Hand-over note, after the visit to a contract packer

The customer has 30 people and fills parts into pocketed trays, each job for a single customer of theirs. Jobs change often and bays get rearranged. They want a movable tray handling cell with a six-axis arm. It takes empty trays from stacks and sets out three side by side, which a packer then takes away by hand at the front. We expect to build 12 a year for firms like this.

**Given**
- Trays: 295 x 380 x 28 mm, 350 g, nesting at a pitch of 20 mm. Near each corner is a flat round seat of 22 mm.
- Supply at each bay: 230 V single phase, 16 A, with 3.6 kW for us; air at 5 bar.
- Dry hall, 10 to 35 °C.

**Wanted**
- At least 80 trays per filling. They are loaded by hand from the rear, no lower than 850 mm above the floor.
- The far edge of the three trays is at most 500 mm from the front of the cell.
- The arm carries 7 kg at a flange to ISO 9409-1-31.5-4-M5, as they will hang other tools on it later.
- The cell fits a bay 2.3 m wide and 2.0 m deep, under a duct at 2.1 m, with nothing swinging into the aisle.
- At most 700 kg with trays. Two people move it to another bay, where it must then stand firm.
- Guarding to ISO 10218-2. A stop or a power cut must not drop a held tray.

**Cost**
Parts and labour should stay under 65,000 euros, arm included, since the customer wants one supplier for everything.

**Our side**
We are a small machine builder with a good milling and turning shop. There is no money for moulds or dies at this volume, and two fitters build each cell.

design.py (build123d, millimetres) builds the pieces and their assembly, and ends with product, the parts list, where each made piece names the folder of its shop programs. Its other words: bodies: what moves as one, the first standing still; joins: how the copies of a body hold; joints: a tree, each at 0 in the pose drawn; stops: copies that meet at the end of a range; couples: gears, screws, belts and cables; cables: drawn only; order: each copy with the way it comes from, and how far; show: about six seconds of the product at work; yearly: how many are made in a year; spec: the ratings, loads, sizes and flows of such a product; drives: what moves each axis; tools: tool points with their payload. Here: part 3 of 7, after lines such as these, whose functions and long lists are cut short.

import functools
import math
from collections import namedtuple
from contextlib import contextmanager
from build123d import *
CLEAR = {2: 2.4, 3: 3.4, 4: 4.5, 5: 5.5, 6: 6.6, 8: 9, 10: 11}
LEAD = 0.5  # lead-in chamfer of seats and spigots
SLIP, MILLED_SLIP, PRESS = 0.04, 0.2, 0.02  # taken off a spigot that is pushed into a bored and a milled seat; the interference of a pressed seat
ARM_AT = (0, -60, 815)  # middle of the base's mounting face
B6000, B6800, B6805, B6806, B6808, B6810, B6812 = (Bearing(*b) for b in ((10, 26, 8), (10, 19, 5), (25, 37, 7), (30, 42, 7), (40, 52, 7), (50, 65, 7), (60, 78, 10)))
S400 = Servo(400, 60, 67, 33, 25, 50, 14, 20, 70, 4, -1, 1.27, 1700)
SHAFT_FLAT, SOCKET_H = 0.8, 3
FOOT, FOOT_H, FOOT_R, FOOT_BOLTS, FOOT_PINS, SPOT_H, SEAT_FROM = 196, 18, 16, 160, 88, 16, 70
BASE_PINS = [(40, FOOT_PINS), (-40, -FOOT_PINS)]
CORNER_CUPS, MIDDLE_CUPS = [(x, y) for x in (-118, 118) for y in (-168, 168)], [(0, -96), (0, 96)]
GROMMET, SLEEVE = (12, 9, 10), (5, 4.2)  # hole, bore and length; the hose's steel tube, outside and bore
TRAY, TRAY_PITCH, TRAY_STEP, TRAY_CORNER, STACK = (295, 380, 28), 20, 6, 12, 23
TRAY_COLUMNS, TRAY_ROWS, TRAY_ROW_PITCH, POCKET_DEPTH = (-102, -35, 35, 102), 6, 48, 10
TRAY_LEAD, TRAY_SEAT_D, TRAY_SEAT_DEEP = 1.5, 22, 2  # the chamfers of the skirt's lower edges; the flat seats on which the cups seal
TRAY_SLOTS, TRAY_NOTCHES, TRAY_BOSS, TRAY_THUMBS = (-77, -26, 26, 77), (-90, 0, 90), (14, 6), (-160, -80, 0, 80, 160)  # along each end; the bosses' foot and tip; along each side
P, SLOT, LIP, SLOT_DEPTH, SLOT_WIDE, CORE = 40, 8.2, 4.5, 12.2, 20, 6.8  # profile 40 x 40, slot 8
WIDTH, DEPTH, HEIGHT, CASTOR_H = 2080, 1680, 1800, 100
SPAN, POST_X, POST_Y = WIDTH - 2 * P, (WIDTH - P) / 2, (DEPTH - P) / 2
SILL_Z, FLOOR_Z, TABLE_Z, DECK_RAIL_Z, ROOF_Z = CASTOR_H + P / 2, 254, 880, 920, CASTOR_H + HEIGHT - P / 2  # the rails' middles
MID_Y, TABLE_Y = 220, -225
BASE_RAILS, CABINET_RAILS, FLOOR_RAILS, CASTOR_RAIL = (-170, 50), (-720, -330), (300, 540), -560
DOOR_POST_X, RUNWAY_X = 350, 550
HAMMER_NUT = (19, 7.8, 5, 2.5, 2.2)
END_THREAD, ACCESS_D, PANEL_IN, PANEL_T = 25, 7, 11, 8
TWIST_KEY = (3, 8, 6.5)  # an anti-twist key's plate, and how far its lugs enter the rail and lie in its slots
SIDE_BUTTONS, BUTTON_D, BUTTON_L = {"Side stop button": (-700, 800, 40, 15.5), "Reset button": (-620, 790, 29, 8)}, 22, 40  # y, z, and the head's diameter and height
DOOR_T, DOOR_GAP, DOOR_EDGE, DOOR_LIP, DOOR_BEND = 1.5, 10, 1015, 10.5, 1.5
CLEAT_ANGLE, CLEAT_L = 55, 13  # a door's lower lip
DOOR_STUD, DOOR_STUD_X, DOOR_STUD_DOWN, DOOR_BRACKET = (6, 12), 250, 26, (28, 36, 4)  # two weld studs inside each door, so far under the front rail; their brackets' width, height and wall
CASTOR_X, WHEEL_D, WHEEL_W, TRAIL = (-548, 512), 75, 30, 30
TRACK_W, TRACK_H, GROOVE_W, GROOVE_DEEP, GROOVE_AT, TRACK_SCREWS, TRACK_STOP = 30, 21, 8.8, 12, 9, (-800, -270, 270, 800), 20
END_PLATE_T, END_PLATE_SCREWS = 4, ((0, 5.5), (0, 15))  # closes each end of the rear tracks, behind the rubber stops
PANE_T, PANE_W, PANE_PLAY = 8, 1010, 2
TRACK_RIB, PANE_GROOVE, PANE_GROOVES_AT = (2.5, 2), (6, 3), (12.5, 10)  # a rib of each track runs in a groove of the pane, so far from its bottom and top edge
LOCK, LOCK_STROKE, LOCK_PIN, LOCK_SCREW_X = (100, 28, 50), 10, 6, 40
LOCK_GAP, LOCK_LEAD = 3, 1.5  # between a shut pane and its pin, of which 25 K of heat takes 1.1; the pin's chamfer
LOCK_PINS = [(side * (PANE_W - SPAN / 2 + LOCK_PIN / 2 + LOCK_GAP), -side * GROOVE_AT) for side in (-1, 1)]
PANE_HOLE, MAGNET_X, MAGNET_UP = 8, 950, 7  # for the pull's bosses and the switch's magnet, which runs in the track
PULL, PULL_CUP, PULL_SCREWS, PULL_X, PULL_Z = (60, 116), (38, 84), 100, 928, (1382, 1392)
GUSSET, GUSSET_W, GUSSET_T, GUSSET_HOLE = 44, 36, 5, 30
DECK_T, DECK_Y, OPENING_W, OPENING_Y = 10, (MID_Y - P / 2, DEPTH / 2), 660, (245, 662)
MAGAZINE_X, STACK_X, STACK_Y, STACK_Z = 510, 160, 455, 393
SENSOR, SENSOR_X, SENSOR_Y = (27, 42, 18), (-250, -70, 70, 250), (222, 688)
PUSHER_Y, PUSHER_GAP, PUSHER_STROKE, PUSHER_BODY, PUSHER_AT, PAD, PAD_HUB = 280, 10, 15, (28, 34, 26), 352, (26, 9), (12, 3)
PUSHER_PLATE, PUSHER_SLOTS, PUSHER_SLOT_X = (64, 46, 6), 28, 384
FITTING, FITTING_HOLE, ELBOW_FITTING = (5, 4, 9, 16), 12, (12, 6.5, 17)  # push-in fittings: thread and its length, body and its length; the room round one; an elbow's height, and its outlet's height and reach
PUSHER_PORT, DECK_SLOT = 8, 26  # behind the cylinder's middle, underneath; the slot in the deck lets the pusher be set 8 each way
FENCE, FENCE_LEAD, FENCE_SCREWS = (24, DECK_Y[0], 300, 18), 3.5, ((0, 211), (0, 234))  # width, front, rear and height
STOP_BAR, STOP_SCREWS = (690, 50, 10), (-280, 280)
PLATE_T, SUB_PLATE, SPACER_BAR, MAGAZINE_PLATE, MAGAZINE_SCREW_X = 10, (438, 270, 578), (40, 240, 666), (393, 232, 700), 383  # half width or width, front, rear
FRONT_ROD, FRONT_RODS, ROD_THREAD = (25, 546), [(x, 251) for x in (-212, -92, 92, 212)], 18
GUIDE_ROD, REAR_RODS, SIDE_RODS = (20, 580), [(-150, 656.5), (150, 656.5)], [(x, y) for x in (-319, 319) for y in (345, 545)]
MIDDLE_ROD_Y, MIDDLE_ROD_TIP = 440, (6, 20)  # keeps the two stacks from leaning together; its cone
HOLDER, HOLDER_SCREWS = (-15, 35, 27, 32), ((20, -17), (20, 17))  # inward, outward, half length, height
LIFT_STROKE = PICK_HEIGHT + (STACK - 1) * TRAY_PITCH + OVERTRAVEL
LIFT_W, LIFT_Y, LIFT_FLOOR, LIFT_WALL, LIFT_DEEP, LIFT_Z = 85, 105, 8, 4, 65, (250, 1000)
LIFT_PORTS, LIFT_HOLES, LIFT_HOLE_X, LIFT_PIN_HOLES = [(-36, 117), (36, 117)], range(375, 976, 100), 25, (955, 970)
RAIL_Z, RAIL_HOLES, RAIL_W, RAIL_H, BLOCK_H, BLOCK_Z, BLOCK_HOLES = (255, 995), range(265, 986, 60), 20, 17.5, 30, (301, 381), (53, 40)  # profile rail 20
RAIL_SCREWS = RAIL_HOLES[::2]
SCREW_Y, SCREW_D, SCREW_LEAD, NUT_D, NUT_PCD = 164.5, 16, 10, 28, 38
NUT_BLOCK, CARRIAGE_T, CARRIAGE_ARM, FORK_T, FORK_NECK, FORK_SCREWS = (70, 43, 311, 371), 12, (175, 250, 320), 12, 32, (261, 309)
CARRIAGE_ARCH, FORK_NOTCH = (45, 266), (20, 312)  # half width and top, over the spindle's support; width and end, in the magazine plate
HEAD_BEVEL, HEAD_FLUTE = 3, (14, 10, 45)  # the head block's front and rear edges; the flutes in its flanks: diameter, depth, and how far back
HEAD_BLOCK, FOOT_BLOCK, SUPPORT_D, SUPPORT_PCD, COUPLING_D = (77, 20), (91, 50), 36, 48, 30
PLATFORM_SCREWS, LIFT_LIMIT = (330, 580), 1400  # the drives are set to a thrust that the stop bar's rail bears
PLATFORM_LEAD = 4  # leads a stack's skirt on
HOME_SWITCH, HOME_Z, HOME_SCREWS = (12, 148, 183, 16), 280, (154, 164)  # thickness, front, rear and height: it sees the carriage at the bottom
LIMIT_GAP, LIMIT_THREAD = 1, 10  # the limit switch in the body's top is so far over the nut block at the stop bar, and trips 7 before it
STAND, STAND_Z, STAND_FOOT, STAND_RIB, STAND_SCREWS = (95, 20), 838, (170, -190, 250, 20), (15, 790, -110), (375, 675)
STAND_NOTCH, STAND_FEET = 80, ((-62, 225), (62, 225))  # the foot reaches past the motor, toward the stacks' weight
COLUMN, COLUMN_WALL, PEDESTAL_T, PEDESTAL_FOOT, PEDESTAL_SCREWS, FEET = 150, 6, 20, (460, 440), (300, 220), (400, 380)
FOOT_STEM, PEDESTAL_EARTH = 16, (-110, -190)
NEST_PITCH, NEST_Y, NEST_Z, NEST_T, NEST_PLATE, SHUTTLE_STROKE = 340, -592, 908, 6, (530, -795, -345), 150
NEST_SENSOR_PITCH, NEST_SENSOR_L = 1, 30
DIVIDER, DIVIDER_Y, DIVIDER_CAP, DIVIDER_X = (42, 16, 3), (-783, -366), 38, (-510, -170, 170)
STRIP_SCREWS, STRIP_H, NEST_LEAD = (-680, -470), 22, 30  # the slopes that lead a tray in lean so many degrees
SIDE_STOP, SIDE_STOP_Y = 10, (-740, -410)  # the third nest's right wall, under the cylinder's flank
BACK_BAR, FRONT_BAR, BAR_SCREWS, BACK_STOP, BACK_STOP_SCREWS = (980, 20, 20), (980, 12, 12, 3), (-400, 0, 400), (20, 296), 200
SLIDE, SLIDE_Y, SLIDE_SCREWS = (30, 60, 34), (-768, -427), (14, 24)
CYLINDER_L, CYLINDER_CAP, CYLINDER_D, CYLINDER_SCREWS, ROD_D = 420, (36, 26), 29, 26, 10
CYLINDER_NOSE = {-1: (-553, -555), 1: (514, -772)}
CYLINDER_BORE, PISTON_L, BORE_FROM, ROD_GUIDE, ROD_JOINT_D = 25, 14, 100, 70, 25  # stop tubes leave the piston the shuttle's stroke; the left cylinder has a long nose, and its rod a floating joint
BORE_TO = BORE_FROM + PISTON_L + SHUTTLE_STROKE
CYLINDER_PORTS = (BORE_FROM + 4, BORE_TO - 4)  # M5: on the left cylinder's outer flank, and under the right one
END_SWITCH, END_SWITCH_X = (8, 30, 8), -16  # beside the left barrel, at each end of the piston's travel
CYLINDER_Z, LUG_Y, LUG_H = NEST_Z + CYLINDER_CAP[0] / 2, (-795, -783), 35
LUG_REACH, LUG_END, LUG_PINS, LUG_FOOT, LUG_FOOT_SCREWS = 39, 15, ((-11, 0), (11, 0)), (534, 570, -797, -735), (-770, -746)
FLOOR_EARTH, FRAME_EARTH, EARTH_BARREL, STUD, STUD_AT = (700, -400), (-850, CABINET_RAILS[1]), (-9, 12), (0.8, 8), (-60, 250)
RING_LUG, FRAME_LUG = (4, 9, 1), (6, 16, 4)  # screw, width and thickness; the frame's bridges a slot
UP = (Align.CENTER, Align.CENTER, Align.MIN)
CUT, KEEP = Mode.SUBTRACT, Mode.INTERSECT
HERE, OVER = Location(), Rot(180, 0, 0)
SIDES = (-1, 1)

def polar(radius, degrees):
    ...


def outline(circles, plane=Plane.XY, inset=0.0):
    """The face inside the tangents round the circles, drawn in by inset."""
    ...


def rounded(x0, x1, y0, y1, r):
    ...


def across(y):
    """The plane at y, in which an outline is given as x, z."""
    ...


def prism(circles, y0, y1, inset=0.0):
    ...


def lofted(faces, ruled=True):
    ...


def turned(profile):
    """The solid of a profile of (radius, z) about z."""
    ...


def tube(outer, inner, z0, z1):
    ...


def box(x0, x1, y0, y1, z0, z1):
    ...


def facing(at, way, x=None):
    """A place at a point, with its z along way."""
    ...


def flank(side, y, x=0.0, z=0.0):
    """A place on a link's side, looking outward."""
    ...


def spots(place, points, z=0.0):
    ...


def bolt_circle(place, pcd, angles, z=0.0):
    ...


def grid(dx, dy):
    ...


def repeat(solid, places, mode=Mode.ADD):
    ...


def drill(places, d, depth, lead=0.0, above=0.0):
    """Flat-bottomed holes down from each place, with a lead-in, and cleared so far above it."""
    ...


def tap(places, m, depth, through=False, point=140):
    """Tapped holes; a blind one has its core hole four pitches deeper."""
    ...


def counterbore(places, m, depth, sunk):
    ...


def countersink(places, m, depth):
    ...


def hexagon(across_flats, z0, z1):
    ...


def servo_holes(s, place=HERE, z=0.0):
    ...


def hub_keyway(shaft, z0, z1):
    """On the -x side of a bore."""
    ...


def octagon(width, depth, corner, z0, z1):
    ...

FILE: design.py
def make_tray():
    """The step on top nests in the skirt of the next tray."""
    width, depth, height = TRAY
    rows = [(k - (TRAY_ROWS - 1) / 2) * TRAY_ROW_PITCH for k in range(TRAY_ROWS)]
    ends = [Rot(0, 0, a) for a in (0, 180)]
    with BuildPart() as tray:
        add(octagon(width, depth, TRAY_CORNER, 0, TRAY_PITCH - 0.5))
        add(octagon(width - 2 * TRAY_STEP, depth - 2 * TRAY_STEP, TRAY_CORNER - 3, 0, height))
        add(octagon(width - 2 * TRAY_STEP + 0.6, depth - 2 * TRAY_STEP + 0.6, TRAY_CORNER - 3, 0, height - TRAY_PITCH), mode=CUT)
        chamfer(tray.edges().group_by(Axis.Z)[0], TRAY_LEAD)
        pockets = [(x, y) for x in (-68.5, 0, 68.5) for y in rows]
        repeat(box(-26, 26, -13, 13, height - POCKET_DEPTH, height), spots(HERE, pockets), CUT)
        repeat(box(-10, 10, -13, 13, height - POCKET_DEPTH, height), spots(HERE, [(x, y) for x in (-120, 120) for y in rows]), CUT)
        repeat(box(-3.5, 3.5, -146, 146, height - 5, height), spots(HERE, [(x + side * 14, 0) for x in TRAY_COLUMNS for side in SIDES]), CUT)
        repeat(box(-120, 120, -7, 7, height - 5, height), spots(HERE, [(0, y) for y in rows]), CUT)  # saddles in the long ribs
        repeat(box(-7, 7, 122, 152, height - POCKET_DEPTH, height), [end * Pos(x, 0, 0) for end in ends for x in TRAY_COLUMNS], CUT)
        repeat(box(-12, 12, 164, 172, height - 4, height), [end * Pos(x, 0, 0) for end in ends for x in TRAY_SLOTS], CUT)
        drill(spots(HERE, CORNER_CUPS, height), TRAY_SEAT_D, TRAY_SEAT_DEEP)
        repeat(box(-14, 14, -TRAY_ROW_PITCH / 2, TRAY_ROW_PITCH / 2, height - TRAY_SEAT_DEEP, height), spots(HERE, MIDDLE_CUPS), CUT)  # two ribs are lowered to the level of the seats
        repeat(box(134, width / 2 - TRAY_STEP, -12, 12, height - 6, height), [end * Pos(0, y, 0) for end in ends for y in TRAY_THUMBS], CUT)
        notches = [end * Pos(x, depth / 2, 0) for end in ends for x in TRAY_NOTCHES]
        repeat(box(-17, 17, -4, 0, 7, TRAY_PITCH) + box(-17, 17, -TRAY_STEP - 3, 0, TRAY_PITCH - 0.5, height), notches, CUT)
        repeat(lofted([Face(Wire.make_polygon([(-w / 2, -4, z), (w / 2, -4, z), (w / 4, -1, z), (-w / 4, -1, z)])) for w, z in zip(TRAY_BOSS, (7, TRAY_PITCH - 2))]), notches)
        repeat(box(-6, 6, depth / 2 - 3, depth / 2, 0, TRAY_PITCH), [end * Pos(x, 0, 0) for end in ends for x in (-42, 42)], CUT)
    return tray.part


# ======================================================================== frame
def profile_section():
    """The outline of the slotted profile, and the hollows in its corners."""
    h, floor = P / 2, P / 2 - SLOT_DEPTH
    half = [(LIP + 0.3, floor), (SLOT_WIDE / 2, h - LIP - 3.3), (SLOT_WIDE / 2, h - LIP), (SLOT / 2, h - LIP), (SLOT / 2, h), (h - 1.5, h)]
    side = [*half[::-1], *[(-x, y) for x, y in half]]
    quarters = lambda points: [[(x * c - y * s, x * s + y * c) for x, y in points] for c, s in ((1, 0), (0, 1), (-1, 0), (0, -1))]
    return [p for quarter in quarters(side) for p in quarter], quarters([(12, 12), (17.5, 12), (17.5, 17.5), (12, 17.5)])


def bolt_seats(bolts):
    return [facing((P / 2, 0, z), (1, 0, 0)) for z in bolts]


def make_member(start, end, tapped=True, bolts=(), access_y=(), access_x=(), pins=()):
    """A length of profile along z. A bolt passes from +x at each of bolts, and its head bears on the core; a key passes each access hole, and a lock's pin each of pins."""
    rim, hollows = profile_section()
    with BuildPart() as member:
        with BuildSketch(Plane.XY.offset(start)):
            Polygon(*rim, align=None)
            for hollow in hollows:
                Polygon(*hollow, align=None, mode=CUT)
            Circle(CORE / 2, mode=CUT)
        extrude(amount=end - start)
        if tapped:
            drill([Pos(0, 0, start) * OVER, Pos(0, 0, end)], 8, END_THREAD)
        if bolts:
            counterbore(bolt_seats(bolts), 8, P, SLOT_DEPTH)
        for z in access_y:
            drill([facing((0, P / 2, z), (0, 1, 0))], ACCESS_D, P)
        for z in access_x:
            drill([facing((P / 2, 0, z), (1, 0, 0))], ACCESS_D, P)
        for z, x in pins:
            drill([facing((x, P / 2, z), (0, 1, 0))], LOCK_PIN + 0.5, P)
    return member.part


def make_twist_key():
    """Lies under the lips of a slot that runs along x, round a rail's bolt; its two lugs pass that slot's mouth and enter the rail's slots."""
    thick, reach, deep = TWIST_KEY
    with BuildPart() as key:
        add(box(0.5 - P / 2, P / 2 - 0.5, 0.3 - SLOT_WIDE / 2, SLOT_WIDE / 2 - 0.3, -LIP - thick, -LIP))
        add([box(side * (P / 2 - 0.5), side * (P / 2 - deep), -SLOT / 2, SLOT / 2, -LIP, reach) for side in SIDES])
        chamfer(key.edges().group_by(Axis.Z)[-1].filter_by(Axis.X), 1)
        drill([Pos(0, 0, -LIP)], 8.4, thick)
    return key.part


INNER_Y = POST_Y - P / 2
MEMBERS = {  # from, to, tapped ends, bolts, access holes along y and along x, holes for a lock's pins
    "Front post": (CASTOR_H, CASTOR_H + HEIGHT, False, (SILL_Z, TABLE_Z, ROOF_Z), (SILL_Z, TABLE_Z, ROOF_Z), ()),
    "Rear post": (CASTOR_H, CASTOR_H + HEIGHT, False, (SILL_Z, DECK_RAIL_Z, ROOF_Z), (SILL_Z, FLOOR_Z, DECK_RAIL_Z, ROOF_Z), ()),
    "Middle post": (SILL_Z + P / 2, ROOF_Z - P / 2, True, (DECK_RAIL_Z,), (FLOOR_Z, TABLE_Z, DECK_RAIL_Z), ()),
    "Door post": (SILL_Z + P / 2, TABLE_Z - P / 2, True, (), (), ()),
    "Roof side rail": (-INNER_Y, INNER_Y, True, (TABLE_Y, MID_Y), (MID_Y,), ()),
    "Bottom side rail": (-INNER_Y, INNER_Y, True, (*CABINET_RAILS, CASTOR_RAIL, *BASE_RAILS), (MID_Y,), ()),
    "Table side rail": (-INNER_Y, MID_Y - P / 2, True, (TABLE_Y,), (), ()),
    "Deck side rail": (MID_Y + P / 2, INNER_Y, True, (), (), ()),
    "Magazine side rail": (MID_Y + P / 2, INNER_Y, True, FLOOR_RAILS, (), ()),
    "Runway": (-INNER_Y, TABLE_Y - P / 2, True, (), (), ()),
    "Cross rail": (-SPAN / 2, SPAN / 2, True, (), (), ()),
    "Sill rail": (-SPAN / 2, SPAN / 2, True, (), (-DOOR_POST_X, DOOR_POST_X), ()),
    "Front rail": (-SPAN / 2, SPAN / 2, True, (), (-DOOR_POST_X, DOOR_POST_X), (-RUNWAY_X, RUNWAY_X), LOCK_PINS),
    "Table rail": (-SPAN / 2, SPAN / 2, True, (), (), (-RUNWAY_X, RUNWAY_X)),
}
PANELS = {  # the opening that each fills: front, rear, bottom, top
    "Lower front side panel": (-INNER_Y, MID_Y - P / 2, SILL_Z + P / 2, TABLE_Z - P / 2),
    "Upper front side panel": (-INNER_Y, MID_Y - P / 2, TABLE_Z + P / 2, ROOF_Z - P / 2),
    "Bottom rear side panel": (MID_Y + P / 2, INNER_Y, SILL_Z + P / 2, FLOOR_Z - P / 2),
    "Lower rear side panel": (MID_Y + P / 2, INNER_Y, FLOOR_Z + P / 2, DECK_RAIL_Z - P / 2),
    "Upper rear side panel": (MID_Y + P / 2, INNER_Y, DECK_RAIL_Z + P / 2, ROOF_Z - P / 2),
}


def panel_middle(y0, y1, z0, z1):
    """It stands on the floor of the slot below."""
    return (y0 + y1) / 2, (z0 + z1) / 2 - SLOT_DEPTH + PANEL_IN


def make_side_panel(y0, y1, z0, z1, buttons=()):
    u, v = panel_middle(y0, y1, z0, z1)
    with BuildPart() as panel:
        with BuildSketch():
            RectangleRounded(y1 - y0 + 2 * PANEL_IN, z1 - z0 + 2 * PANEL_IN, 3)
        extrude(amount=PANEL_T)
        for y, z, *_ in buttons:
            drill([Pos(y - u, z - v, PANEL_T)], BUTTON_D + 0.3, PANEL_T)  # IEC 60947-5-1
    return panel.part


def make_panel_button(d, height):
    """Its contacts lie in its threaded barrel; its head stays within the frame's outline."""
    r = BUTTON_D / 2
    with BuildPart() as button:
        add(turned([(0, -BUTTON_L), (r - 1, -BUTTON_L), (r - 1, -20), (r, -20), (r, 0), (r + 3.5, 0), (r + 3.5, height - 7), (d / 2, height - 6), (d / 2, height - 2), (d / 2 - 3, height), (0, height)]))
    return button.part


def make_slot_nut(m):
    """A hammer nut as turned in its slot, which runs along x."""
    length, width, thick, bevel, neck = HAMMER_NUT
    with BuildPart() as nut:
        with BuildSketch(Plane.YZ):
            Polygon((-length / 2, 0), (-length / 2, bevel - thick), (bevel - length / 2, -thick), (length / 2 - bevel, -thick), (length / 2, bevel - thick), (length / 2, 0), align=None)
        extrude(amount=width / 2, both=True)
        for size, height, mode in ((length, -thick, KEEP), (width, neck, Mode.ADD)):
            with BuildSketch() as plan:
                Rectangle(width, size)
                fillet([v for v in plan.vertices() if v.X * v.Y > 0], 0.45 * width)  # two corners are round, so that it turns one way
            extrude(amount=height, mode=mode)
        drill([Pos(0, 0, neck)], m, neck + thick)
    return nut.part


def make_slot_block():
    with BuildPart() as nut:
        with BuildSketch(Plane.YZ):
            Polygon((-5.5, -6.5), (5.5, -6.5), (9.6, -2.8), (9.6, 0), (-9.6, 0), (-9.6, -2.8), align=None)
        extrude(amount=11, both=True)
        drill([HERE], 8, 7)
    return nut.part


def gusset_screws(place=HERE, grip=GUSSET_T):
    return [place * Pos(GUSSET_HOLE, 0, grip), place * facing((grip, 0, GUSSET_HOLE), (1, 0, 0), (0, 0, 1))]


def make_gusset():
    with BuildPart() as gusset:
        with BuildSketch(Plane.XZ):
            with BuildLine():
                Polyline((8, GUSSET), (0, GUSSET), (0, 0), (GUSSET, 0), (GUSSET, 8))
                RadiusArc((GUSSET, 8), (8, GUSSET), 55)
            make_face()
        extrude(amount=GUSSET_W / 2, both=True)
        add(box(GUSSET_T, 50, 3 - GUSSET_W / 2, GUSSET_W / 2 - 3, GUSSET_T, 50), mode=CUT)
        drill(gusset_screws(), CLEAR[6], GUSSET_T)
    return gusset.part


DOOR_R = DOOR_BEND + DOOR_T
DOOR_TOP = TABLE_Z - SLOT / 2 - DOOR_BEND  # where the flat face ends: both lips lie on the lower edges of their slots
DOOR_BOTTOM = SILL_Z - SLOT / 2 + polar(DOOR_R, CLEAT_ANGLE)[1] + (LIP + polar(DOOR_R, CLEAT_ANGLE)[0]) / math.tan(math.radians(CLEAT_ANGLE))
DOOR_H = DOOR_TOP - DOOR_BOTTOM
DOORS = {"Side door": DOOR_EDGE - DOOR_POST_X - DOOR_GAP / 2, "Middle door": 2 * DOOR_POST_X - DOOR_GAP}
LIP_INSET, DOOR_LIPS = 20, ((-1, 90, DOOR_LIP - DOOR_R), (1, CLEAT_ANGLE, CLEAT_L))


def make_door(width):
    """A fixed guard: its slanting lower lip hooks into the sill's slot, its upper lip lies in the front rail's. The face lies on z = 0, and +y is down."""
    with BuildPart() as door:
        Box(width, DOOR_H, DOOR_T, align=UP)
        for side, angle, length in DOOR_LIPS:  # the lips stop short of the posts
            bend = Axis((0, side * DOOR_H / 2, DOOR_R), (side, 0, 0))
            with BuildSketch(across(side * DOOR_H / 2)) as edge:
                Rectangle(width - 2 * LIP_INSET, DOOR_T, align=(Align.CENTER, Align.MIN))
            revolve(axis=bend, revolution_arc=angle)
            y, z = polar(1, angle)
            extrude(edge.sketch.face().rotate(bend, angle), amount=length, dir=(0, side * y, z))
    return door.part


def make_door_switch():
    """Hangs under the front rail, and ends 2 from the door."""
    with BuildPart() as switch:
        add(box(-22, 22, 2 - P / 2 - DOOR_BEND, 8, 0, 12))
        counterbore([Pos(0, 0, 12)], 6, 12, 6)
    return switch.part

def make_door_bracket():
    """Hangs under the front rail; a nut draws the flange of a door's stud against its long leg."""
    (width, height, wall), face = DOOR_BRACKET, STUD[0] - P / 2 - DOOR_BEND
    with BuildPart() as bracket:
        add(box(-width / 2, width / 2, face, 10, 0, wall))
        add(box(-width / 2, width / 2, face, face + wall, 0, height))
        drill([Pos(0, 0, wall), flank(1, face + wall, 0, DOOR_STUD_DOWN)], CLEAR[6], wall)
    return bracket.part


def make_weld_stud(m, length):
    with BuildPart() as stud:
        add(turned([(0, 0), (6.5, 0), (6.5, STUD[0]), (m / 2, STUD[0]), (m / 2, length), (0, length)]))
    return stud.part


def make_earth_stud():
    return make_weld_stud(RING_LUG[0], STUD[1])


def make_castor_fork(brake=False):
    axle = WHEEL_D / 2 - CASTOR_H
    with BuildPart() as fork:
        add(turned([(0, 11), (4, 11), (4, 0), (24, 0), (24, -5), (28, -7), (28, -12), (24, -14), (24, -19), (0, -19)]))
        with BuildSketch(Plane.XZ):
            Polygon((-TRAIL - 8, -19), (-TRAIL - 8, axle - 7), (6 - TRAIL, axle - 7), (20, -19), align=None)
        extrude(amount=WHEEL_W / 2 + 4, both=True)
        add(box(-60, 60, -WHEEL_W / 2 - 1, WHEEL_W / 2 + 1, -99, -22), mode=CUT)
        add(flank(1, 0, -TRAIL, axle) * tube(8, 0, -WHEEL_W / 2 - 8, WHEEL_W / 2 + 8))
        outside = flank(-1, WHEEL_W / 2 + 4, -TRAIL, axle)
        add(outside * hexagon(13, 0, 6))
        if brake:  # a rocker: its web, and a tread at each end
            pedal = outside * Rot(0, 0, -28)
            with BuildSketch(Plane(pedal)):
                Polygon((-36, 9), (-36, 6), (-7, -12), (7, -12), (40, 6), (40, 9), align=None)
            extrude(amount=2)
            add([pedal * box(x0, x1, 7, 9, 0, 12) for x0, x1 in ((-36, -8), (8, 40))])
    return fork.part


def make_castor_wheel():
    with BuildPart() as wheel:
        add(tube(WHEEL_D, 8.1, -WHEEL_W / 2, WHEEL_W / 2))
        fillet(wheel.edges().filter_by(GeomType.CIRCLE).sort_by(SortBy.RADIUS)[-2:], 4)
    return wheel.part


def track_section():
    (reach, thick), outer, inner, floor = TRACK_RIB, GROOVE_AT + GROOVE_W / 2, GROOVE_AT - GROOVE_W / 2, TRACK_H - GROOVE_DEEP
    half = [(TRACK_W / 2, 0), (TRACK_W / 2, TRACK_H), (outer, TRACK_H), (outer, floor), (inner, floor), (inner, TRACK_H - thick), (inner + reach, TRACK_H - thick), (inner + reach, TRACK_H)]
    return [*half, *[(-y, z) for y, z in half[::-1]]]


TRACK_FLOOR = TRACK_H - GROOVE_DEEP


def track_ends(place=HERE):
    """Looking out of a rear track's ends, with y along its height."""
    return [place * facing((side * (SPAN / 2 + TRACK_STOP), 0, 0), (side, 0, 0), (0, side, 0)) for side in SIDES]


def make_track(rear):
    """The front tracks are screwed down on their rails, the rear ones to their rails' backs."""
    with BuildPart() as track:
        with BuildSketch(Plane.YZ):
            Polygon(*track_section(), align=None)
        extrude(amount=SPAN / 2 + (TRACK_STOP if rear else -0.5), both=True)
        drill(spots(HERE, LOCK_PINS, TRACK_H), LOCK_PIN + 0.2, TRACK_H)
        if rear:
            drill([flank(1, TRACK_W / 2, x, TRACK_FLOOR / 2) for x in TRACK_SCREWS], CLEAR[4], TRACK_W)
            tap([Pos(side * LOCK_SCREW_X, 0, 0) * OVER for side in SIDES], 4, 11)
            tap([p for end in track_ends() for p in spots(end, END_PLATE_SCREWS)], 4, 14)
        else:
            countersink([Pos(x, 0, TRACK_H) for x in TRACK_SCREWS], 4, TRACK_H)
    return track.part


def make_track_stop():
    with BuildPart() as stop:
        Box(TRACK_STOP, GROOVE_W, GROOVE_DEEP - TRACK_RIB[1], align=UP)
    return stop.part


def make_track_end_plate():
    """Takes a pane's blow through the rubber stop, and keeps the pane in its track."""
    with BuildPart() as plate:
        extrude(outline(rounded(-TRACK_W / 2, TRACK_W / 2, 0, TRACK_H, 2)), amount=END_PLATE_T)
        drill(spots(HERE, END_PLATE_SCREWS, END_PLATE_T), CLEAR[4], END_PLATE_T)
    return plate.part


def lock_yoke(travel=0.0, play=0.0):
    x, y = LOCK_PINS[1][0] + LOCK_PIN / 2 + play, GROOVE_AT + LOCK_PIN / 2 + play
    return box(-x - 0.2, x + 0.2, -y - 0.2, y + 0.2, -10 - travel, -5)


def lock_screws(place=HERE, z=0.0):
    return [place * Pos(side * LOCK_SCREW_X, 0, z) * OVER for side in SIDES]


def make_guard_lock():
    """Hangs by its top face under a window's track or rail."""
    length, width, height = LOCK
    with BuildPart() as lock:
        add(box(-length / 2, length / 2, -width / 2, width / 2, -height, 0))
        add(lock_yoke(LOCK_STROKE, 0.1), mode=CUT)
        drill(spots(HERE, LOCK_PINS), LOCK_PIN + 0.1, 6)
        counterbore(lock_screws(z=-height), 4, height, height - 6)
    return lock.part


def make_lock_bolt(rail):
    """A spring holds its two pins up in the track, each behind the inner edge of a shut pane."""
    top = rail + TRACK_FLOOR + LOCK_STROKE - 1
    with BuildPart() as bolt:
        add(lock_yoke())
        repeat(turned([(0, -6), (LOCK_PIN / 2, -6), (LOCK_PIN / 2, top - LOCK_LEAD), (LOCK_PIN / 2 - LOCK_LEAD, top), (0, top)]), spots(HERE, LOCK_PINS))
    return bolt.part


PANE_Z = ((TABLE_Z + P / 2 + TRACK_FLOOR, ROOF_Z - P / 2 - TRACK_FLOOR - PANE_PLAY), (DECK_RAIL_Z + TRACK_FLOOR / 2, ROOF_Z - TRACK_FLOOR / 2 - PANE_PLAY))


def pull_screws(place=HERE, z=0.0):
    return spots(place, [(0, -PULL_SCREWS / 2), (0, PULL_SCREWS / 2)], z)


def magnet_place(rear):
    return Pos(MAGNET_X - PULL_X, PANE_Z[rear][0] + MAGNET_UP - PULL_Z[rear])


def make_switch_magnet():
    with BuildPart() as magnet:
        Cylinder(PANE_HOLE / 2 - 0.05, PANE_T - PANE_GROOVE[1], align=UP)
    return magnet.part


def pane_grooves(rear):
    """The bounds of the two grooves, which keep a pushed pane in its tracks."""
    (bottom, top), z, half, edge = PANE_Z[rear], PULL_Z[rear], PANE_GROOVE[0] / 2, SPAN / 2 - PULL_X
    return [(edge - PANE_W, edge, y - z - half, y - z + half) for y in (bottom + PANE_GROOVES_AT[0], top - PANE_GROOVES_AT[1])]


def make_pane(rear):
    """The origin is the middle of the pull, near the pane's +x edge."""
    (bottom, top), z = PANE_Z[rear], PULL_Z[rear]
    with BuildPart() as pane:
        with BuildSketch():
            add(outline(rounded(SPAN / 2 - PULL_X - PANE_W, SPAN / 2 - PULL_X, bottom - z, top - z, 3)))
            RectangleRounded(PULL_CUP[0] + 0.6, PULL_CUP[1] + 0.6, 3, mode=CUT)
            with Locations(*pull_screws(), magnet_place(rear)):
                Circle(PANE_HOLE / 2, mode=CUT)
        extrude(amount=PANE_T)
        add([box(*bounds, PANE_T - PANE_GROOVE[1], PANE_T) for bounds in pane_grooves(rear)], mode=CUT)
    return pane.part


def make_pull():
    with BuildPart() as pull:
        extrude(outline(rounded(-PULL[0] / 2, PULL[0] / 2, -PULL[1] / 2, PULL[1] / 2, 3)), amount=5)
        extrude(outline(rounded(-PULL_CUP[0] / 2, PULL_CUP[0] / 2, -PULL_CUP[1] / 2, PULL_CUP[1] / 2, 3)), amount=-PANE_T - 4)
        extrude(outline(rounded(3 - PULL_CUP[0] / 2, PULL_CUP[0] / 2 - 3, 3 - PULL_CUP[1] / 2, PULL_CUP[1] / 2 - 3, 2), Plane.XY.offset(5)), amount=-PANE_T - 7, mode=CUT)
        repeat(tube(PANE_HOLE - 0.6, 0, 0.5 - PANE_T, 0), pull_screws())
        drill([p * OVER for p in pull_screws(z=0.5 - PANE_T)], 3, PANE_T)
    return pull.part


def make_pull_back():
    with BuildPart() as back:
        with BuildSketch():
            RectangleRounded(*PULL, 3)
            RectangleRounded(PULL_CUP[0] + 0.6, PULL_CUP[1] + 0.6, 3, mode=CUT)
        extrude(amount=3)
        drill(pull_screws(z=3), CLEAR[3], 3)
    return back.part


# ======================================================================== pedestal
BASE_TOP = SILL_Z + P / 2
STEM_TOP = BASE_TOP + PEDESTAL_T + 15
COLUMN_L = ARM_AT[2] - BASE_TOP - 2 * PEDESTAL_T


def make_pedestal_foot():
    with BuildPart() as plate:
        with BuildSketch():
            RectangleRounded(*PEDESTAL_FOOT, 10)
        extrude(amount=PEDESTAL_T)
        drill(spots(HERE, grid(*PEDESTAL_SCREWS), PEDESTAL_T), CLEAR[6], PEDESTAL_T)
        tap(spots(HERE, grid(*FEET), PEDESTAL_T), FOOT_STEM, PEDESTAL_T, through=True)
        tap(spots(HERE, [PEDESTAL_EARTH], PEDESTAL_T), 4, 9)
    return plate.part


def make_pedestal_column():
    with BuildPart() as column:
        with BuildSketch():
            RectangleRounded(COLUMN, COLUMN, 2 * COLUMN_WALL)
            RectangleRounded(COLUMN - 2 * COLUMN_WALL, COLUMN - 2 * COLUMN_WALL, COLUMN_WALL, mode=CUT)
        extrude(amount=COLUMN_L)
    return column.part


def make_pedestal_top():
    with BuildPart() as plate:
        with BuildSketch():
            RectangleRounded(FOOT, FOOT, FOOT_R)
        extrude(amount=PEDESTAL_T)
        tap(spots(HERE, grid(FOOT_BOLTS, FOOT_BOLTS), PEDESTAL_T), 10, PEDESTAL_T, through=True)
        drill(spots(HERE, BASE_PINS, PEDESTAL_T), 8, PEDESTAL_T)
    return plate.part


def make_levelling_foot():
    with BuildPart() as foot:
        add(turned([(0, 0), (50, 0), (50, 6), (26, 6), (14, 20), (FOOT_STEM / 2, 20), (FOOT_STEM / 2, STEM_TOP), (0, STEM_TOP)]))
        add(hexagon(24, 20, 30))
        drill(bolt_circle(HERE, 76, (0, 180), 6), CLEAR[10], 6)  # for the floor's anchors
    return foot.part


# ======================================================================== deck and magazines
def in_magazines(points):
    return [(side * MAGAZINE_X + x, y) for side in SIDES for x, y in points]


DECK_SCREWS = [(x, y) for x in (GUSSET_HOLE - SPAN / 2, 0, SPAN / 2 - 14) for y in (MID_Y, POST_Y)]
PUSHER_SCREWS = [(side * PUSHER_SLOT_X, PUSHER_Y + y * PUSHER_SLOTS / 2) for side in SIDES for y in SIDES]
SENSOR_LEAD, SENSOR_THREAD = 14, 11  # a sensor's cable leaves so far behind its screw
DECK_GROMMETS = in_magazines([(x, SENSOR_Y[1] + SENSOR_LEAD) for x in SENSOR_X])
PUSHER_PORTS = in_magazines([(side * (PUSHER_AT + PUSHER_PORT), PUSHER_Y) for side in SIDES])


def make_deck():
    with BuildPart() as deck:
        with BuildSketch():
            add(outline(rounded(0.5 - SPAN / 2, SPAN / 2 - 0.5, *DECK_Y, 2)))
            for side in SIDES:
                add(outline(rounded(side * MAGAZINE_X - OPENING_W / 2, side * MAGAZINE_X + OPENING_W / 2, *OPENING_Y, 5)), mode=CUT)
            with Locations(*PUSHER_PORTS):
                SlotOverall(DECK_SLOT, FITTING_HOLE, mode=CUT)
        extrude(amount=DECK_T)
        drill(spots(HERE, DECK_SCREWS[:2] + DECK_SCREWS[4:], DECK_T), CLEAR[6], DECK_T)
        countersink(spots(HERE, DECK_SCREWS[2:4], DECK_T), 6, DECK_T)
        countersink([p * OVER for p in spots(HERE, in_magazines([(x, y) for x in SENSOR_X for y in SENSOR_Y]))], 4, DECK_T)
        drill(spots(HERE, DECK_GROMMETS, DECK_T), GROMMET[0], DECK_T)
        tap(spots(HERE, in_magazines(PUSHER_SCREWS), DECK_T), 4, DECK_T, through=True)
        countersink([p * OVER for p in spots(HERE, in_magazines(FENCE_SCREWS))], 5, DECK_T)
    return deck.part


def make_fence():
    """Stands between two stacks, opposite their pushers, which clamp the top trays against it."""
    width, front, rear, height = FENCE
    with BuildPart() as fence:
        add(box(-width / 2, width / 2, front, rear, 0, height))
        chamfer(fence.edges().filter_by(Axis.Y), FENCE_LEAD)
        tap(spots(HERE, FENCE_SCREWS, height), 5, height, through=True)
    return fence.part


def make_deck_clamp():
    with BuildPart() as clamp:
        Box(26, 36, 10, align=UP)
        countersink([Pos(0, 0, 10)], 6, 10)
    return clamp.part


def make_sensor():
    """A light barrier's head, or its reflector; it looks along -y."""
    with BuildPart() as sensor:
        Box(*SENSOR, align=UP)
        drill([flank(-1, SENSOR[1] / 2, 0, SENSOR[2] / 2)], 9, 1.5)
        drill([OVER], 4, SENSOR_THREAD)
    return sensor.part


def pusher_screws(place=HERE):
    return [p * OVER for p in spots(place, [(0, -12), (0, 12)])]


def make_pusher_plate():
    """The origin is under the cylinder, which pushes along -x."""
    length, width, thick = PUSHER_PLATE
    with BuildPart() as plate:
        with BuildSketch():
            add(outline(rounded(-PUSHER_BODY[0] / 2, length - PUSHER_BODY[0] / 2, -width / 2, width / 2, 2)))
            with Locations(*[(PUSHER_SLOT_X - PUSHER_AT, y * PUSHER_SLOTS / 2) for y in SIDES]):
                SlotOverall(24, CLEAR[4], mode=CUT)
        extrude(amount=thick)
        countersink(pusher_screws(), 3, thick)
        drill([Pos(PUSHER_PORT, 0, thick)], FITTING_HOLE, thick)
    return plate.part


def make_air_fitting():
    """Its thread points to -z. A key in its mouth tightens it, so that it needs no room for a spanner."""
    m, thread, d, length = FITTING
    with BuildPart() as fitting:
        add(turned([(1, -thread), (m / 2, -thread), (m / 2, 0), (d / 2, 0), (d / 2, length - 2), (3, length - 2), (3, length - 1), (4, length - 1), (4, length), (2, length), (2, 3), (1, 3)]))
        add(hexagon(2.5, 0, 3), mode=CUT)
    return fitting.part


ELBOW_OUTLET = facing((ELBOW_FITTING[2], 0, ELBOW_FITTING[1]), (1, 0, 0))


def make_air_elbow():
    """Its outlet, along x, swivels on a hollow screw; both are drawn in one"""
    (m, thread, d, _), (height, up, reach) = FITTING, ELBOW_FITTING
    with BuildPart() as elbow:
        add(turned([(0, -thread), (m / 2, -thread), (m / 2, 0), (d / 2, 0), (d / 2, height), (0, height)]))
        add(ELBOW_OUTLET * tube(8, 0, -reach, 0))
        drill([ELBOW_OUTLET], 4, reach - 4)
        drill([ELBOW_OUTLET], 1.8, reach)
        drill([Pos(0, 0, up + 1.5)], 2.4, up + 1.5 + thread)
        add(hexagon(3, height - 2.5, height), mode=CUT)
    return elbow.part


PUSHER_ROD, PUSHER_INLET = facing((0, 0, PUSHER_BODY[2] / 2), (-1, 0, 0)), Pos(PUSHER_PORT, 0, 0) * OVER
PAD_AT = PUSHER_AT - STACK_X - TRAY[0] / 2 - PUSHER_GAP - PAD[1]  # from the cylinder's middle to the pad's back


def make_pusher_body():
    with BuildPart() as body:
        Box(*PUSHER_BODY, align=UP)
        add(PUSHER_ROD * tube(10, 0, 0, PUSHER_BODY[0] / 2 + 7))
        add(PUSHER_ROD * hexagon(14, 0, PUSHER_BODY[0] / 2 + 4))
        add(PUSHER_ROD * tube(16, 0, -11, 4 - 11 + PUSHER_STROKE), mode=CUT)
        add(PUSHER_ROD * tube(6.1, 0, 0, 30), mode=CUT)
        drill(pusher_screws(), 3, 7)
        drill([PUSHER_INLET], FITTING[0], FITTING[1] + LEAD)
    return body.part


def make_pusher_rod():
    with BuildPart() as rod:
        add(turned([(0, -11), (7.95, -11), (7.95, -7), (3, -7), (3, PAD_AT), (2, PAD_AT), (2, PAD_AT + 8), (0, PAD_AT + 8)]))
    return rod.part


def make_pusher_pad():
    with BuildPart() as pad:
        Cylinder(PAD_HUB[0] / 2, PAD_HUB[1], align=UP)
        add(tube(PAD[0], 0, PAD_HUB[1], PAD[1]))
        chamfer(pad.edges().sort_by(Axis.Z)[-1], 1)
        tap([Pos(0, 0, PAD[1])], 4, PAD[1], through=True)
    return pad.part


def make_stop_bar():
    """Ends the lift's travel, under the deck's front rail."""
    with BuildPart() as bar:
        Box(*STOP_BAR, align=UP)
        countersink([Pos(x, 5, STOP_BAR[2]) for x in STOP_SCREWS], 6, STOP_BAR[2])
    return bar.part


MAGAZINE_SCREWS = [(side * MAGAZINE_SCREW_X, y) for side in SIDES for y in FLOOR_RAILS]
SCREWED_RODS = [*FRONT_RODS, *REAR_RODS, (0, MIDDLE_ROD_Y)]


def holder_places(place=HERE):
    return [place * Pos(x, y, 0) * Rot(0, 0, 180 * (x < 0)) for x, y in SIDE_RODS]


def make_sub_plate():
    half, front, rear = SUB_PLATE
    with BuildPart() as plate:
        extrude(outline(rounded(-half, half, front, rear, 3)), amount=PLATE_T)
        drill(spots(HERE, MAGAZINE_SCREWS, PLATE_T), CLEAR[6], PLATE_T)
    return plate.part


def make_spacer_bar():
    width, front, rear = SPACER_BAR
    with BuildPart() as bar:
        add(box(-width / 2, width / 2, front, rear, 0, PLATE_T))
        drill(spots(HERE, [(MAGAZINE_SCREW_X - MAGAZINE_PLATE[0], y) for y in FLOOR_RAILS], PLATE_T), CLEAR[6], PLATE_T)
    return bar.part


def make_magazine_plate():
    half, front, rear = MAGAZINE_PLATE
    with BuildPart() as plate:
        extrude(outline(rounded(-half, half, front, rear, 12)), amount=PLATE_T)
        for x in (-STACK_X, STACK_X):
            extrude(outline(rounded(x - FORK_NOTCH[0] / 2, x + FORK_NOTCH[0] / 2, front - 10, FORK_NOTCH[1], 6)), amount=PLATE_T, mode=CUT)
        countersink(spots(HERE, MAGAZINE_SCREWS, PLATE_T), 6, PLATE_T)
        countersink([p * OVER for p in spots(HERE, SCREWED_RODS)], 10, PLATE_T)
        countersink([p * OVER for holder in holder_places() for p in spots(holder, HOLDER_SCREWS)], 6, PLATE_T)
    return plate.part


def make_guide_rod(d, length):
    with BuildPart() as rod:
        Cylinder(d / 2, length, align=UP)
        tap([OVER], 10, ROD_THREAD)
    return rod.part


def make_middle_rod():
    (less, long), r, length = MIDDLE_ROD_TIP, FENCE[0] / 2, GUIDE_ROD[1]
    with BuildPart() as rod:
        add(turned([(0, 0), (r, 0), (r, length - long), (r - less, length), (0, length)]))
        tap([OVER], 10, ROD_THREAD)
    return rod.part


HOLDER_CLAMP = facing((HOLDER[1], 0, HOLDER[3] / 2), (1, 0, 0))


def make_rod_holder():
    inward, outward, half, height = HOLDER
    with BuildPart() as holder:
        add(box(inward, outward, -half, half, 0, height))
        drill([Pos(0, 0, height)], GUIDE_ROD[0] + 0.1, height)
        tap([HOLDER_CLAMP], 10, outward - 7, through=True)
        tap([p * OVER for p in spots(HERE, HOLDER_SCREWS)], 6, 12)
    return holder.part


# ======================================================================== lifts; their pieces stand where they do in a lift at x = 0
def lift_section():
    half, floor, y = LIFT_W / 2, LIFT_Y + LIFT_FLOOR, LIFT_Y
    side = [(15, y), (15, y + 1.5), (18, y + 1.5), (18, y), (31, y), (31, y + 1.5), (33, y + 1.5), (33, y), (half, y), (half, y + LIFT_DEEP), (half - LIFT_WALL, y + LIFT_DEEP), (half - LIFT_WALL, floor + 11), (30, floor + 11), (30, floor)]
    return [*side, *[(-x, y) for x, y in side[::-1]]]


def home_screws(out=0.0):
    return [facing((LIFT_W / 2 + out, y, HOME_Z), (1, 0, 0)) for y in HOME_SCREWS]


def make_home_switch():
    thick, front, rear, height = HOME_SWITCH
    with BuildPart() as switch:
        add(box(LIFT_W / 2, LIFT_W / 2 + thick, front, rear, HOME_Z - height / 2, HOME_Z + height / 2))
        drill(home_screws(thick), CLEAR[3], thick)
    return switch.part


LIMIT_Z = NUT_BLOCK[3] + LIFT_STROKE + LIMIT_GAP + HOME_SWITCH[3] / 2


def limit_screws(out=0.0):
    return [Pos(0, 0, LIMIT_Z - HOME_Z) * p for p in home_screws(out)]


def make_limit_switch():
    """Inside the body's wall; it looks down at the nut block."""
    (thick, front, rear, height), wall = HOME_SWITCH, LIFT_W / 2 - LIFT_WALL
    with BuildPart() as switch:
        add(box(wall - thick, wall, front, rear, LIMIT_Z - height / 2, LIMIT_Z + height / 2))
        drill(limit_screws(-LIFT_WALL), 3, LIMIT_THREAD)
    return switch.part


def make_lift_body():
    with BuildPart() as body:
        with BuildSketch(Plane.XY.offset(LIFT_Z[0])):
            Polygon(*lift_section(), align=None)
        extrude(amount=LIFT_Z[1] - LIFT_Z[0])
        tap([flank(-1, -LIFT_Y, 0, z) for z in RAIL_SCREWS], 5, LIFT_FLOOR, through=True)
        tap([flank(-1, -LIFT_Y, side * LIFT_HOLE_X, z) for side in SIDES for z in LIFT_HOLES], 6, LIFT_FLOOR, through=True)
        tap(spots(HERE, LIFT_PORTS, LIFT_Z[1]) + [p * OVER for p in spots(HERE, LIFT_PORTS, LIFT_Z[0])], 5, 12)
        drill([flank(-1, -LIFT_Y, 0, z) for z in LIFT_PIN_HOLES], 4, LIFT_FLOOR)
        tap(home_screws(), 3, LIFT_WALL, through=True)
        countersink(limit_screws(), 3, LIFT_WALL)
    return body.part


RAIL_Y = LIFT_Y + LIFT_FLOOR
CARRIAGE_Y = RAIL_Y + BLOCK_H + NUT_BLOCK[1]
SCREW_AXIS = Pos(0, SCREW_Y, 0)
MOTOR_Z, LOCK_NUT_Z = LIFT_Z[0] - FOOT_BLOCK[1], LIFT_Z[0] - 13


def rail_body(z0, z1, play=0.0):
    half = [(RAIL_W / 2, 0), (RAIL_W / 2, 5), (7.3, 7.7), (7.3, 11), (RAIL_W / 2, 13.7), (RAIL_W / 2, RAIL_H + play)]
    return Solid.extrude(Face(Wire.make_polygon([(side * (x + play), RAIL_Y + y, z0) for side in SIDES for x, y in half[::-side]])), (0, 0, z1 - z0))


def make_lift_rail():
    with BuildPart() as rail:
        add(rail_body(*RAIL_Z))
        counterbore([flank(1, RAIL_Y + RAIL_H, 0, z) for z in RAIL_HOLES], 5, RAIL_H, 8.5)
    return rail.part


def block_holes(z=0.0):
    return [flank(1, RAIL_Y + BLOCK_H, x, z + v) for x, v in grid(*BLOCK_HOLES)]


def make_rail_block():
    with BuildPart() as block:
        add(box(-22, 22, RAIL_Y + 4.6, RAIL_Y + BLOCK_H - 1, -38.5, 38.5))
        add(box(-31.5, 31.5, RAIL_Y + BLOCK_H - 10, RAIL_Y + BLOCK_H, -25, 25))
        add(rail_body(-40, 40, 0.04), mode=CUT)
        drill(block_holes(), 6, 10)
    return block.part


def carriage_screws(y):
    return [flank(1, y, x, sum(BLOCK_Z) / 2 + z) for x, z in grid(BLOCK_HOLES[0], BLOCK_Z[1] - BLOCK_Z[0] - BLOCK_HOLES[1])]


def nut_screws(z):
    return bolt_circle(SCREW_AXIS, NUT_PCD, range(45, 360, 90), z)


def make_nut_block():
    width, deep, bottom, top = NUT_BLOCK
    with BuildPart() as block:
        add(box(-width / 2, width / 2, CARRIAGE_Y - deep, CARRIAGE_Y, bottom, top))
        drill([SCREW_AXIS * Pos(0, 0, top)], NUT_D, top - bottom, LEAD)
        tap(nut_screws(top), 5, 12)
        drill(carriage_screws(CARRIAGE_Y), CLEAR[6], deep)
    return block.part


def make_ball_nut():
    top = NUT_BLOCK[3]
    with BuildPart() as nut:
        add(SCREW_AXIS * (tube(48, 0, top, top + 10) & box(-30, 30, -20, 20, 0, 999)))
        add(SCREW_AXIS * tube(NUT_D - SLIP, 0, top - 47, top))
        drill([SCREW_AXIS * Pos(0, 0, top + 10)], SCREW_D + 0.1, 57)
        drill(nut_screws(top + 10), CLEAR[5], 10)
    return nut.part


def make_ball_screw():
    (bottom, top), end = LIFT_Z, MOTOR_Z + S400.shaft_l + 1
    lower, upper = (12 + PRESS / 2) / 2, (B6000.bore + PRESS / 2) / 2
    with BuildPart() as screw:
        add(SCREW_AXIS * turned([(0, end), (lower, end), (lower, bottom + 10), (SCREW_D / 2, bottom + 10), (SCREW_D / 2, top), (upper, top), (upper, top + B6000.width), (0, top + B6000.width)]))
        add(SCREW_AXIS * box(-7, 7, 6 - SHAFT_FLAT, 7, end, end + 10), mode=CUT)
    return screw.part


def support_screws(z):
    return bolt_circle(SCREW_AXIS, SUPPORT_PCD, range(45, 360, 90), z)


def make_support_housing():
    z = LIFT_Z[0]
    with BuildPart() as housing:
        add(SCREW_AXIS * turned([(11, LOCK_NUT_Z), ((SUPPORT_D - SLIP) / 2, LOCK_NUT_Z), ((SUPPORT_D - SLIP) / 2, z), (28.5, z), (28.5, z + 8), (11, z + 8), (11, z + 4), (13, z + 4), (13, z - 12), (11, z - 12)]))
        drill(support_screws(z + 8), CLEAR[4], 8)
    return housing.part


def make_support_inner():
    z = LIFT_Z[0]
    with BuildPart() as rings:
        add(SCREW_AXIS * turned([(6, LOCK_NUT_Z), (10.5, LOCK_NUT_Z), (10.5, z - 11.95), (12.95, z - 11.95), (12.95, z + 3.95), (10.5, z + 3.95), (10.5, z + 10), (6, z + 10)]))
    return rings.part


COUPLING_SCREWS = [flank(1, SCREW_Y + COUPLING_D / 2, 0, MOTOR_Z + z) for z in (14, 26)]


def make_coupling():
    with BuildPart() as coupling:
        add(SCREW_AXIS * tube(COUPLING_D, 12 + SLIP, MOTOR_Z + 7.5, MOTOR_Z + 32))
        add(SCREW_AXIS * tube(S400.shaft, 0, MOTOR_Z, MOTOR_Z + S400.shaft_l + 0.5), mode=CUT)
        add(SCREW_AXIS * Rot(0, 0, 90) * hub_keyway(S400.shaft, MOTOR_Z, MOTOR_Z + S400.shaft_l + 0.5), mode=CUT)
        drill(COUPLING_SCREWS, 4, COUPLING_D / 2)
    return coupling.part


def make_foot_block():
    deep, height = FOOT_BLOCK
    with BuildPart() as block:
        add(box(-LIFT_W / 2, LIFT_W / 2, LIFT_Y, LIFT_Y + deep, MOTOR_Z, LIFT_Z[0]))
        drill([SCREW_AXIS * Pos(0, 0, LIFT_Z[0])], SUPPORT_D, height, LEAD)
        drill([SCREW_AXIS * Pos(0, 0, MOTOR_Z) * OVER], S400.pilot, 3.5, LEAD)
        counterbore(servo_holes(S400, SCREW_AXIS, LIFT_Z[0]), 4, height, 17)
        tap(support_screws(LIFT_Z[0]), 4, 10)
        drill(spots(HERE, LIFT_PORTS, LIFT_Z[0]), CLEAR[5], height)
        drill([flank(1, LIFT_Y + deep, 0, MOTOR_Z + 20)], 18, deep + LIFT_Y - SCREW_Y)  # for the coupling's key
    return block.part


def make_head_block():
    (deep, height), z = HEAD_BLOCK, LIFT_Z[1]
    with BuildPart() as block:
        add(box(-LIFT_W / 2, LIFT_W / 2, LIFT_Y, LIFT_Y + deep, z, z + height))
        chamfer(block.edges().filter_by(Axis.X).group_by(Axis.Z)[-1], HEAD_BEVEL)
        drill([Pos(side * LIFT_W / 2, LIFT_Y + HEAD_FLUTE[2], z + height) for side in SIDES], *HEAD_FLUTE[:2])
        drill([SCREW_AXIS * Pos(0, 0, z) * OVER], B6000.od, B6000.width + 1, LEAD)
        counterbore(spots(HERE, LIFT_PORTS, z + height), 5, height, 5.5)
    return block.part


def fork_screws(y):
    return [flank(-1, -y, side * STACK_X, z) for side in SIDES for z in FORK_SCREWS]


def carriage_outline():
    (half, bottom, top), (wide, arch), neck = CARRIAGE_ARM, CARRIAGE_ARCH, NUT_BLOCK[0] / 2
    side = [(wide, arch - 12, -12), (wide + 26, bottom + 12, 12), (half - 3, bottom + 3, 3), (half - 3, top - 3, 3), (neck + 20, top + 20, -20), (neck - 3, NUT_BLOCK[3] - 3, 3)]
    return [*side, *[(-x, z, r) for x, z, r in side[::-1]]]


def make_carriage():
    with BuildPart() as plate:
        add(prism(carriage_outline(), CARRIAGE_Y, CARRIAGE_Y + CARRIAGE_T))
        countersink(carriage_screws(CARRIAGE_Y + CARRIAGE_T), 6, CARRIAGE_T)
        drill(fork_screws(CARRIAGE_Y), CLEAR[6], CARRIAGE_T)
    return plate.part


PLATFORM_Z = STACK_Z + TRAY[2] - TRAY_PITCH - PLATE_T  # its underside
FORK_ROOT = CARRIAGE_Y + CARRIAGE_T


def make_fork():
    """Cranked: its neck lies in a notch of the magazine plate at the bottom of the stroke, and under the deck's rail at the top."""
    (_, heel, top), front = CARRIAGE_ARM, MAGAZINE_PLATE[1]
    neck = top - FORK_NECK
    with BuildPart() as fork:
        shape = [(FORK_ROOT + 1, heel + 1, 1), (front - 7, heel + 3, 3), (front + 2, neck - 6, -6), (266, neck + 20, 20), (320, neck - 6, -30),
                 (597, PLATFORM_Z - 27, 3), (597, PLATFORM_Z - 3, 3), (285, PLATFORM_Z - 3, 3), (258, top + 12, -12), (FORK_ROOT + 1, top - 1, 1)]
        extrude(outline(shape, Plane.YZ), amount=FORK_T / 2, both=True)
        tap([flank(-1, -FORK_ROOT, 0, z) for z in FORK_SCREWS], 6, 16)
        tap([Pos(0, y, PLATFORM_Z) for y in PLATFORM_SCREWS], 6, 13)
    return fork.part


def make_platform():
    with BuildPart() as platform:
        add(octagon(TRAY[0] - 2 * TRAY_STEP, TRAY[1] - 2 * TRAY_STEP, TRAY_CORNER - 3, 0, PLATE_T))
        chamfer(platform.edges().group_by(Axis.Z)[-1], PLATFORM_LEAD)
        countersink([Pos(0, y - STACK_Y, PLATE_T) for y in PLATFORM_SCREWS], 6, PLATE_T)
    return platform.part


STAND_BASE = BASE_TOP + STAND_FOOT[3]
STAND_FOOT_SCREWS = [(side * (STAND_FOOT[0] / 2 - 16), y) for side in SIDES for y in BASE_RAILS]


def stand_screws():
    return [flank(-1, STAND[1] - LIFT_Y, side * LIFT_HOLE_X, z) for side in SIDES for z in STAND_SCREWS]


def make_stand_plate():
    with BuildPart() as plate:
        add(box(-STAND[0] / 2, STAND[0] / 2, LIFT_Y - STAND[1], LIFT_Y, STAND_BASE, STAND_Z))
        chamfer(plate.edges().filter_by(Axis.Y).group_by(Axis.Z)[-1], 5)
        drill(stand_screws(), CLEAR[6], STAND[1])
    return plate.part


def make_stand_rib():
    (thick, top, toe), y = STAND_RIB, LIFT_Y - STAND[1]
    with BuildPart() as rib:
        with BuildSketch(Plane.YZ):
            Polygon((toe, STAND_BASE), (y, STAND_BASE), (y, top), (y - 15, top), (toe, STAND_BASE + 15), align=None)
        extrude(amount=thick / 2, both=True)
    return rib.part


def make_stand_foot():
    width, front, rear, thick = STAND_FOOT
    with BuildPart() as foot:
        extrude(outline(rounded(-width / 2, width / 2, front, rear, 5)), amount=thick)
        extrude(outline(rounded(-STAND_NOTCH / 2, STAND_NOTCH / 2, LIFT_Y + 8, rear + 20, 8)), amount=thick, mode=CUT)
        drill(spots(HERE, STAND_FOOT_SCREWS, thick), CLEAR[6], thick)
        tap(spots(HERE, STAND_FEET, thick), FOOT_STEM, thick, through=True)
    return foot.part


def make_nest_sensor():
    with BuildPart() as switch:
        add(tube(8, 0, -NEST_SENSOR_L, 0))
        add(hexagon(13, -NEST_T - 4, -NEST_T))
    return switch.part


# ======================================================================== nest shuttle
NESTS = [(k * NEST_PITCH, NEST_Y) for k in (-1, 0, 1)]
BACK_BAR_Y, FRONT_BAR_Y, BACK_STOP_Y = NEST_PLATE[2] - BACK_BAR[1] / 2, NEST_PLATE[1] + FRONT_BAR[1] / 2, NEST_Y + TRAY[1] / 2 + 1 + BACK_STOP[0] / 2
SLIDE_X = RUNWAY_X - P / 2 - 0.3 - SLIDE[0] / 2
SIDE_STOP_X, NEST_SLOPE = 1.5 * NEST_PITCH - DIVIDER[0] / 2 + SIDE_STOP / 2, math.tan(math.radians(NEST_LEAD))

END_SWITCHES = [Pos(CYLINDER_NOSE[-1][0] + END_SWITCH_X, CYLINDER_NOSE[-1][1] + y, NEST_Z) for y in (BORE_FROM + PISTON_L / 2, BORE_TO - PISTON_L / 2)]
TONGUE, TONGUE_L = [TABLE_Z - NEST_Z + NEST_T + z for z in (-SLOT / 2, SLOT / 2 - 0.3)], 8
LUGS = {side: Pos(x + LUG_REACH, sum(LUG_Y) / 2, NEST_Z) for side, (x, _) in CYLINDER_NOSE.items()}  # under each one's screw


def cylinder_screws(nose, z):
    return spots(HERE, [(nose[0] + side * CYLINDER_SCREWS / 2, nose[1] + y) for side in SIDES for y in (CYLINDER_CAP[1] / 2, CYLINDER_L - CYLINDER_CAP[1] / 2)], z)


def cylinder_ports(side, place=HERE):
    """Looking out of the ports of the left (-1) or the right cylinder; an elbow's outlet points down."""
    half = CYLINDER_CAP[0] / 2
    return [place * (facing((-half, y, half), (-1, 0, 0), (0, 0, -1)) if side < 0 else Pos(0, y, 0) * OVER) for y in CYLINDER_PORTS]
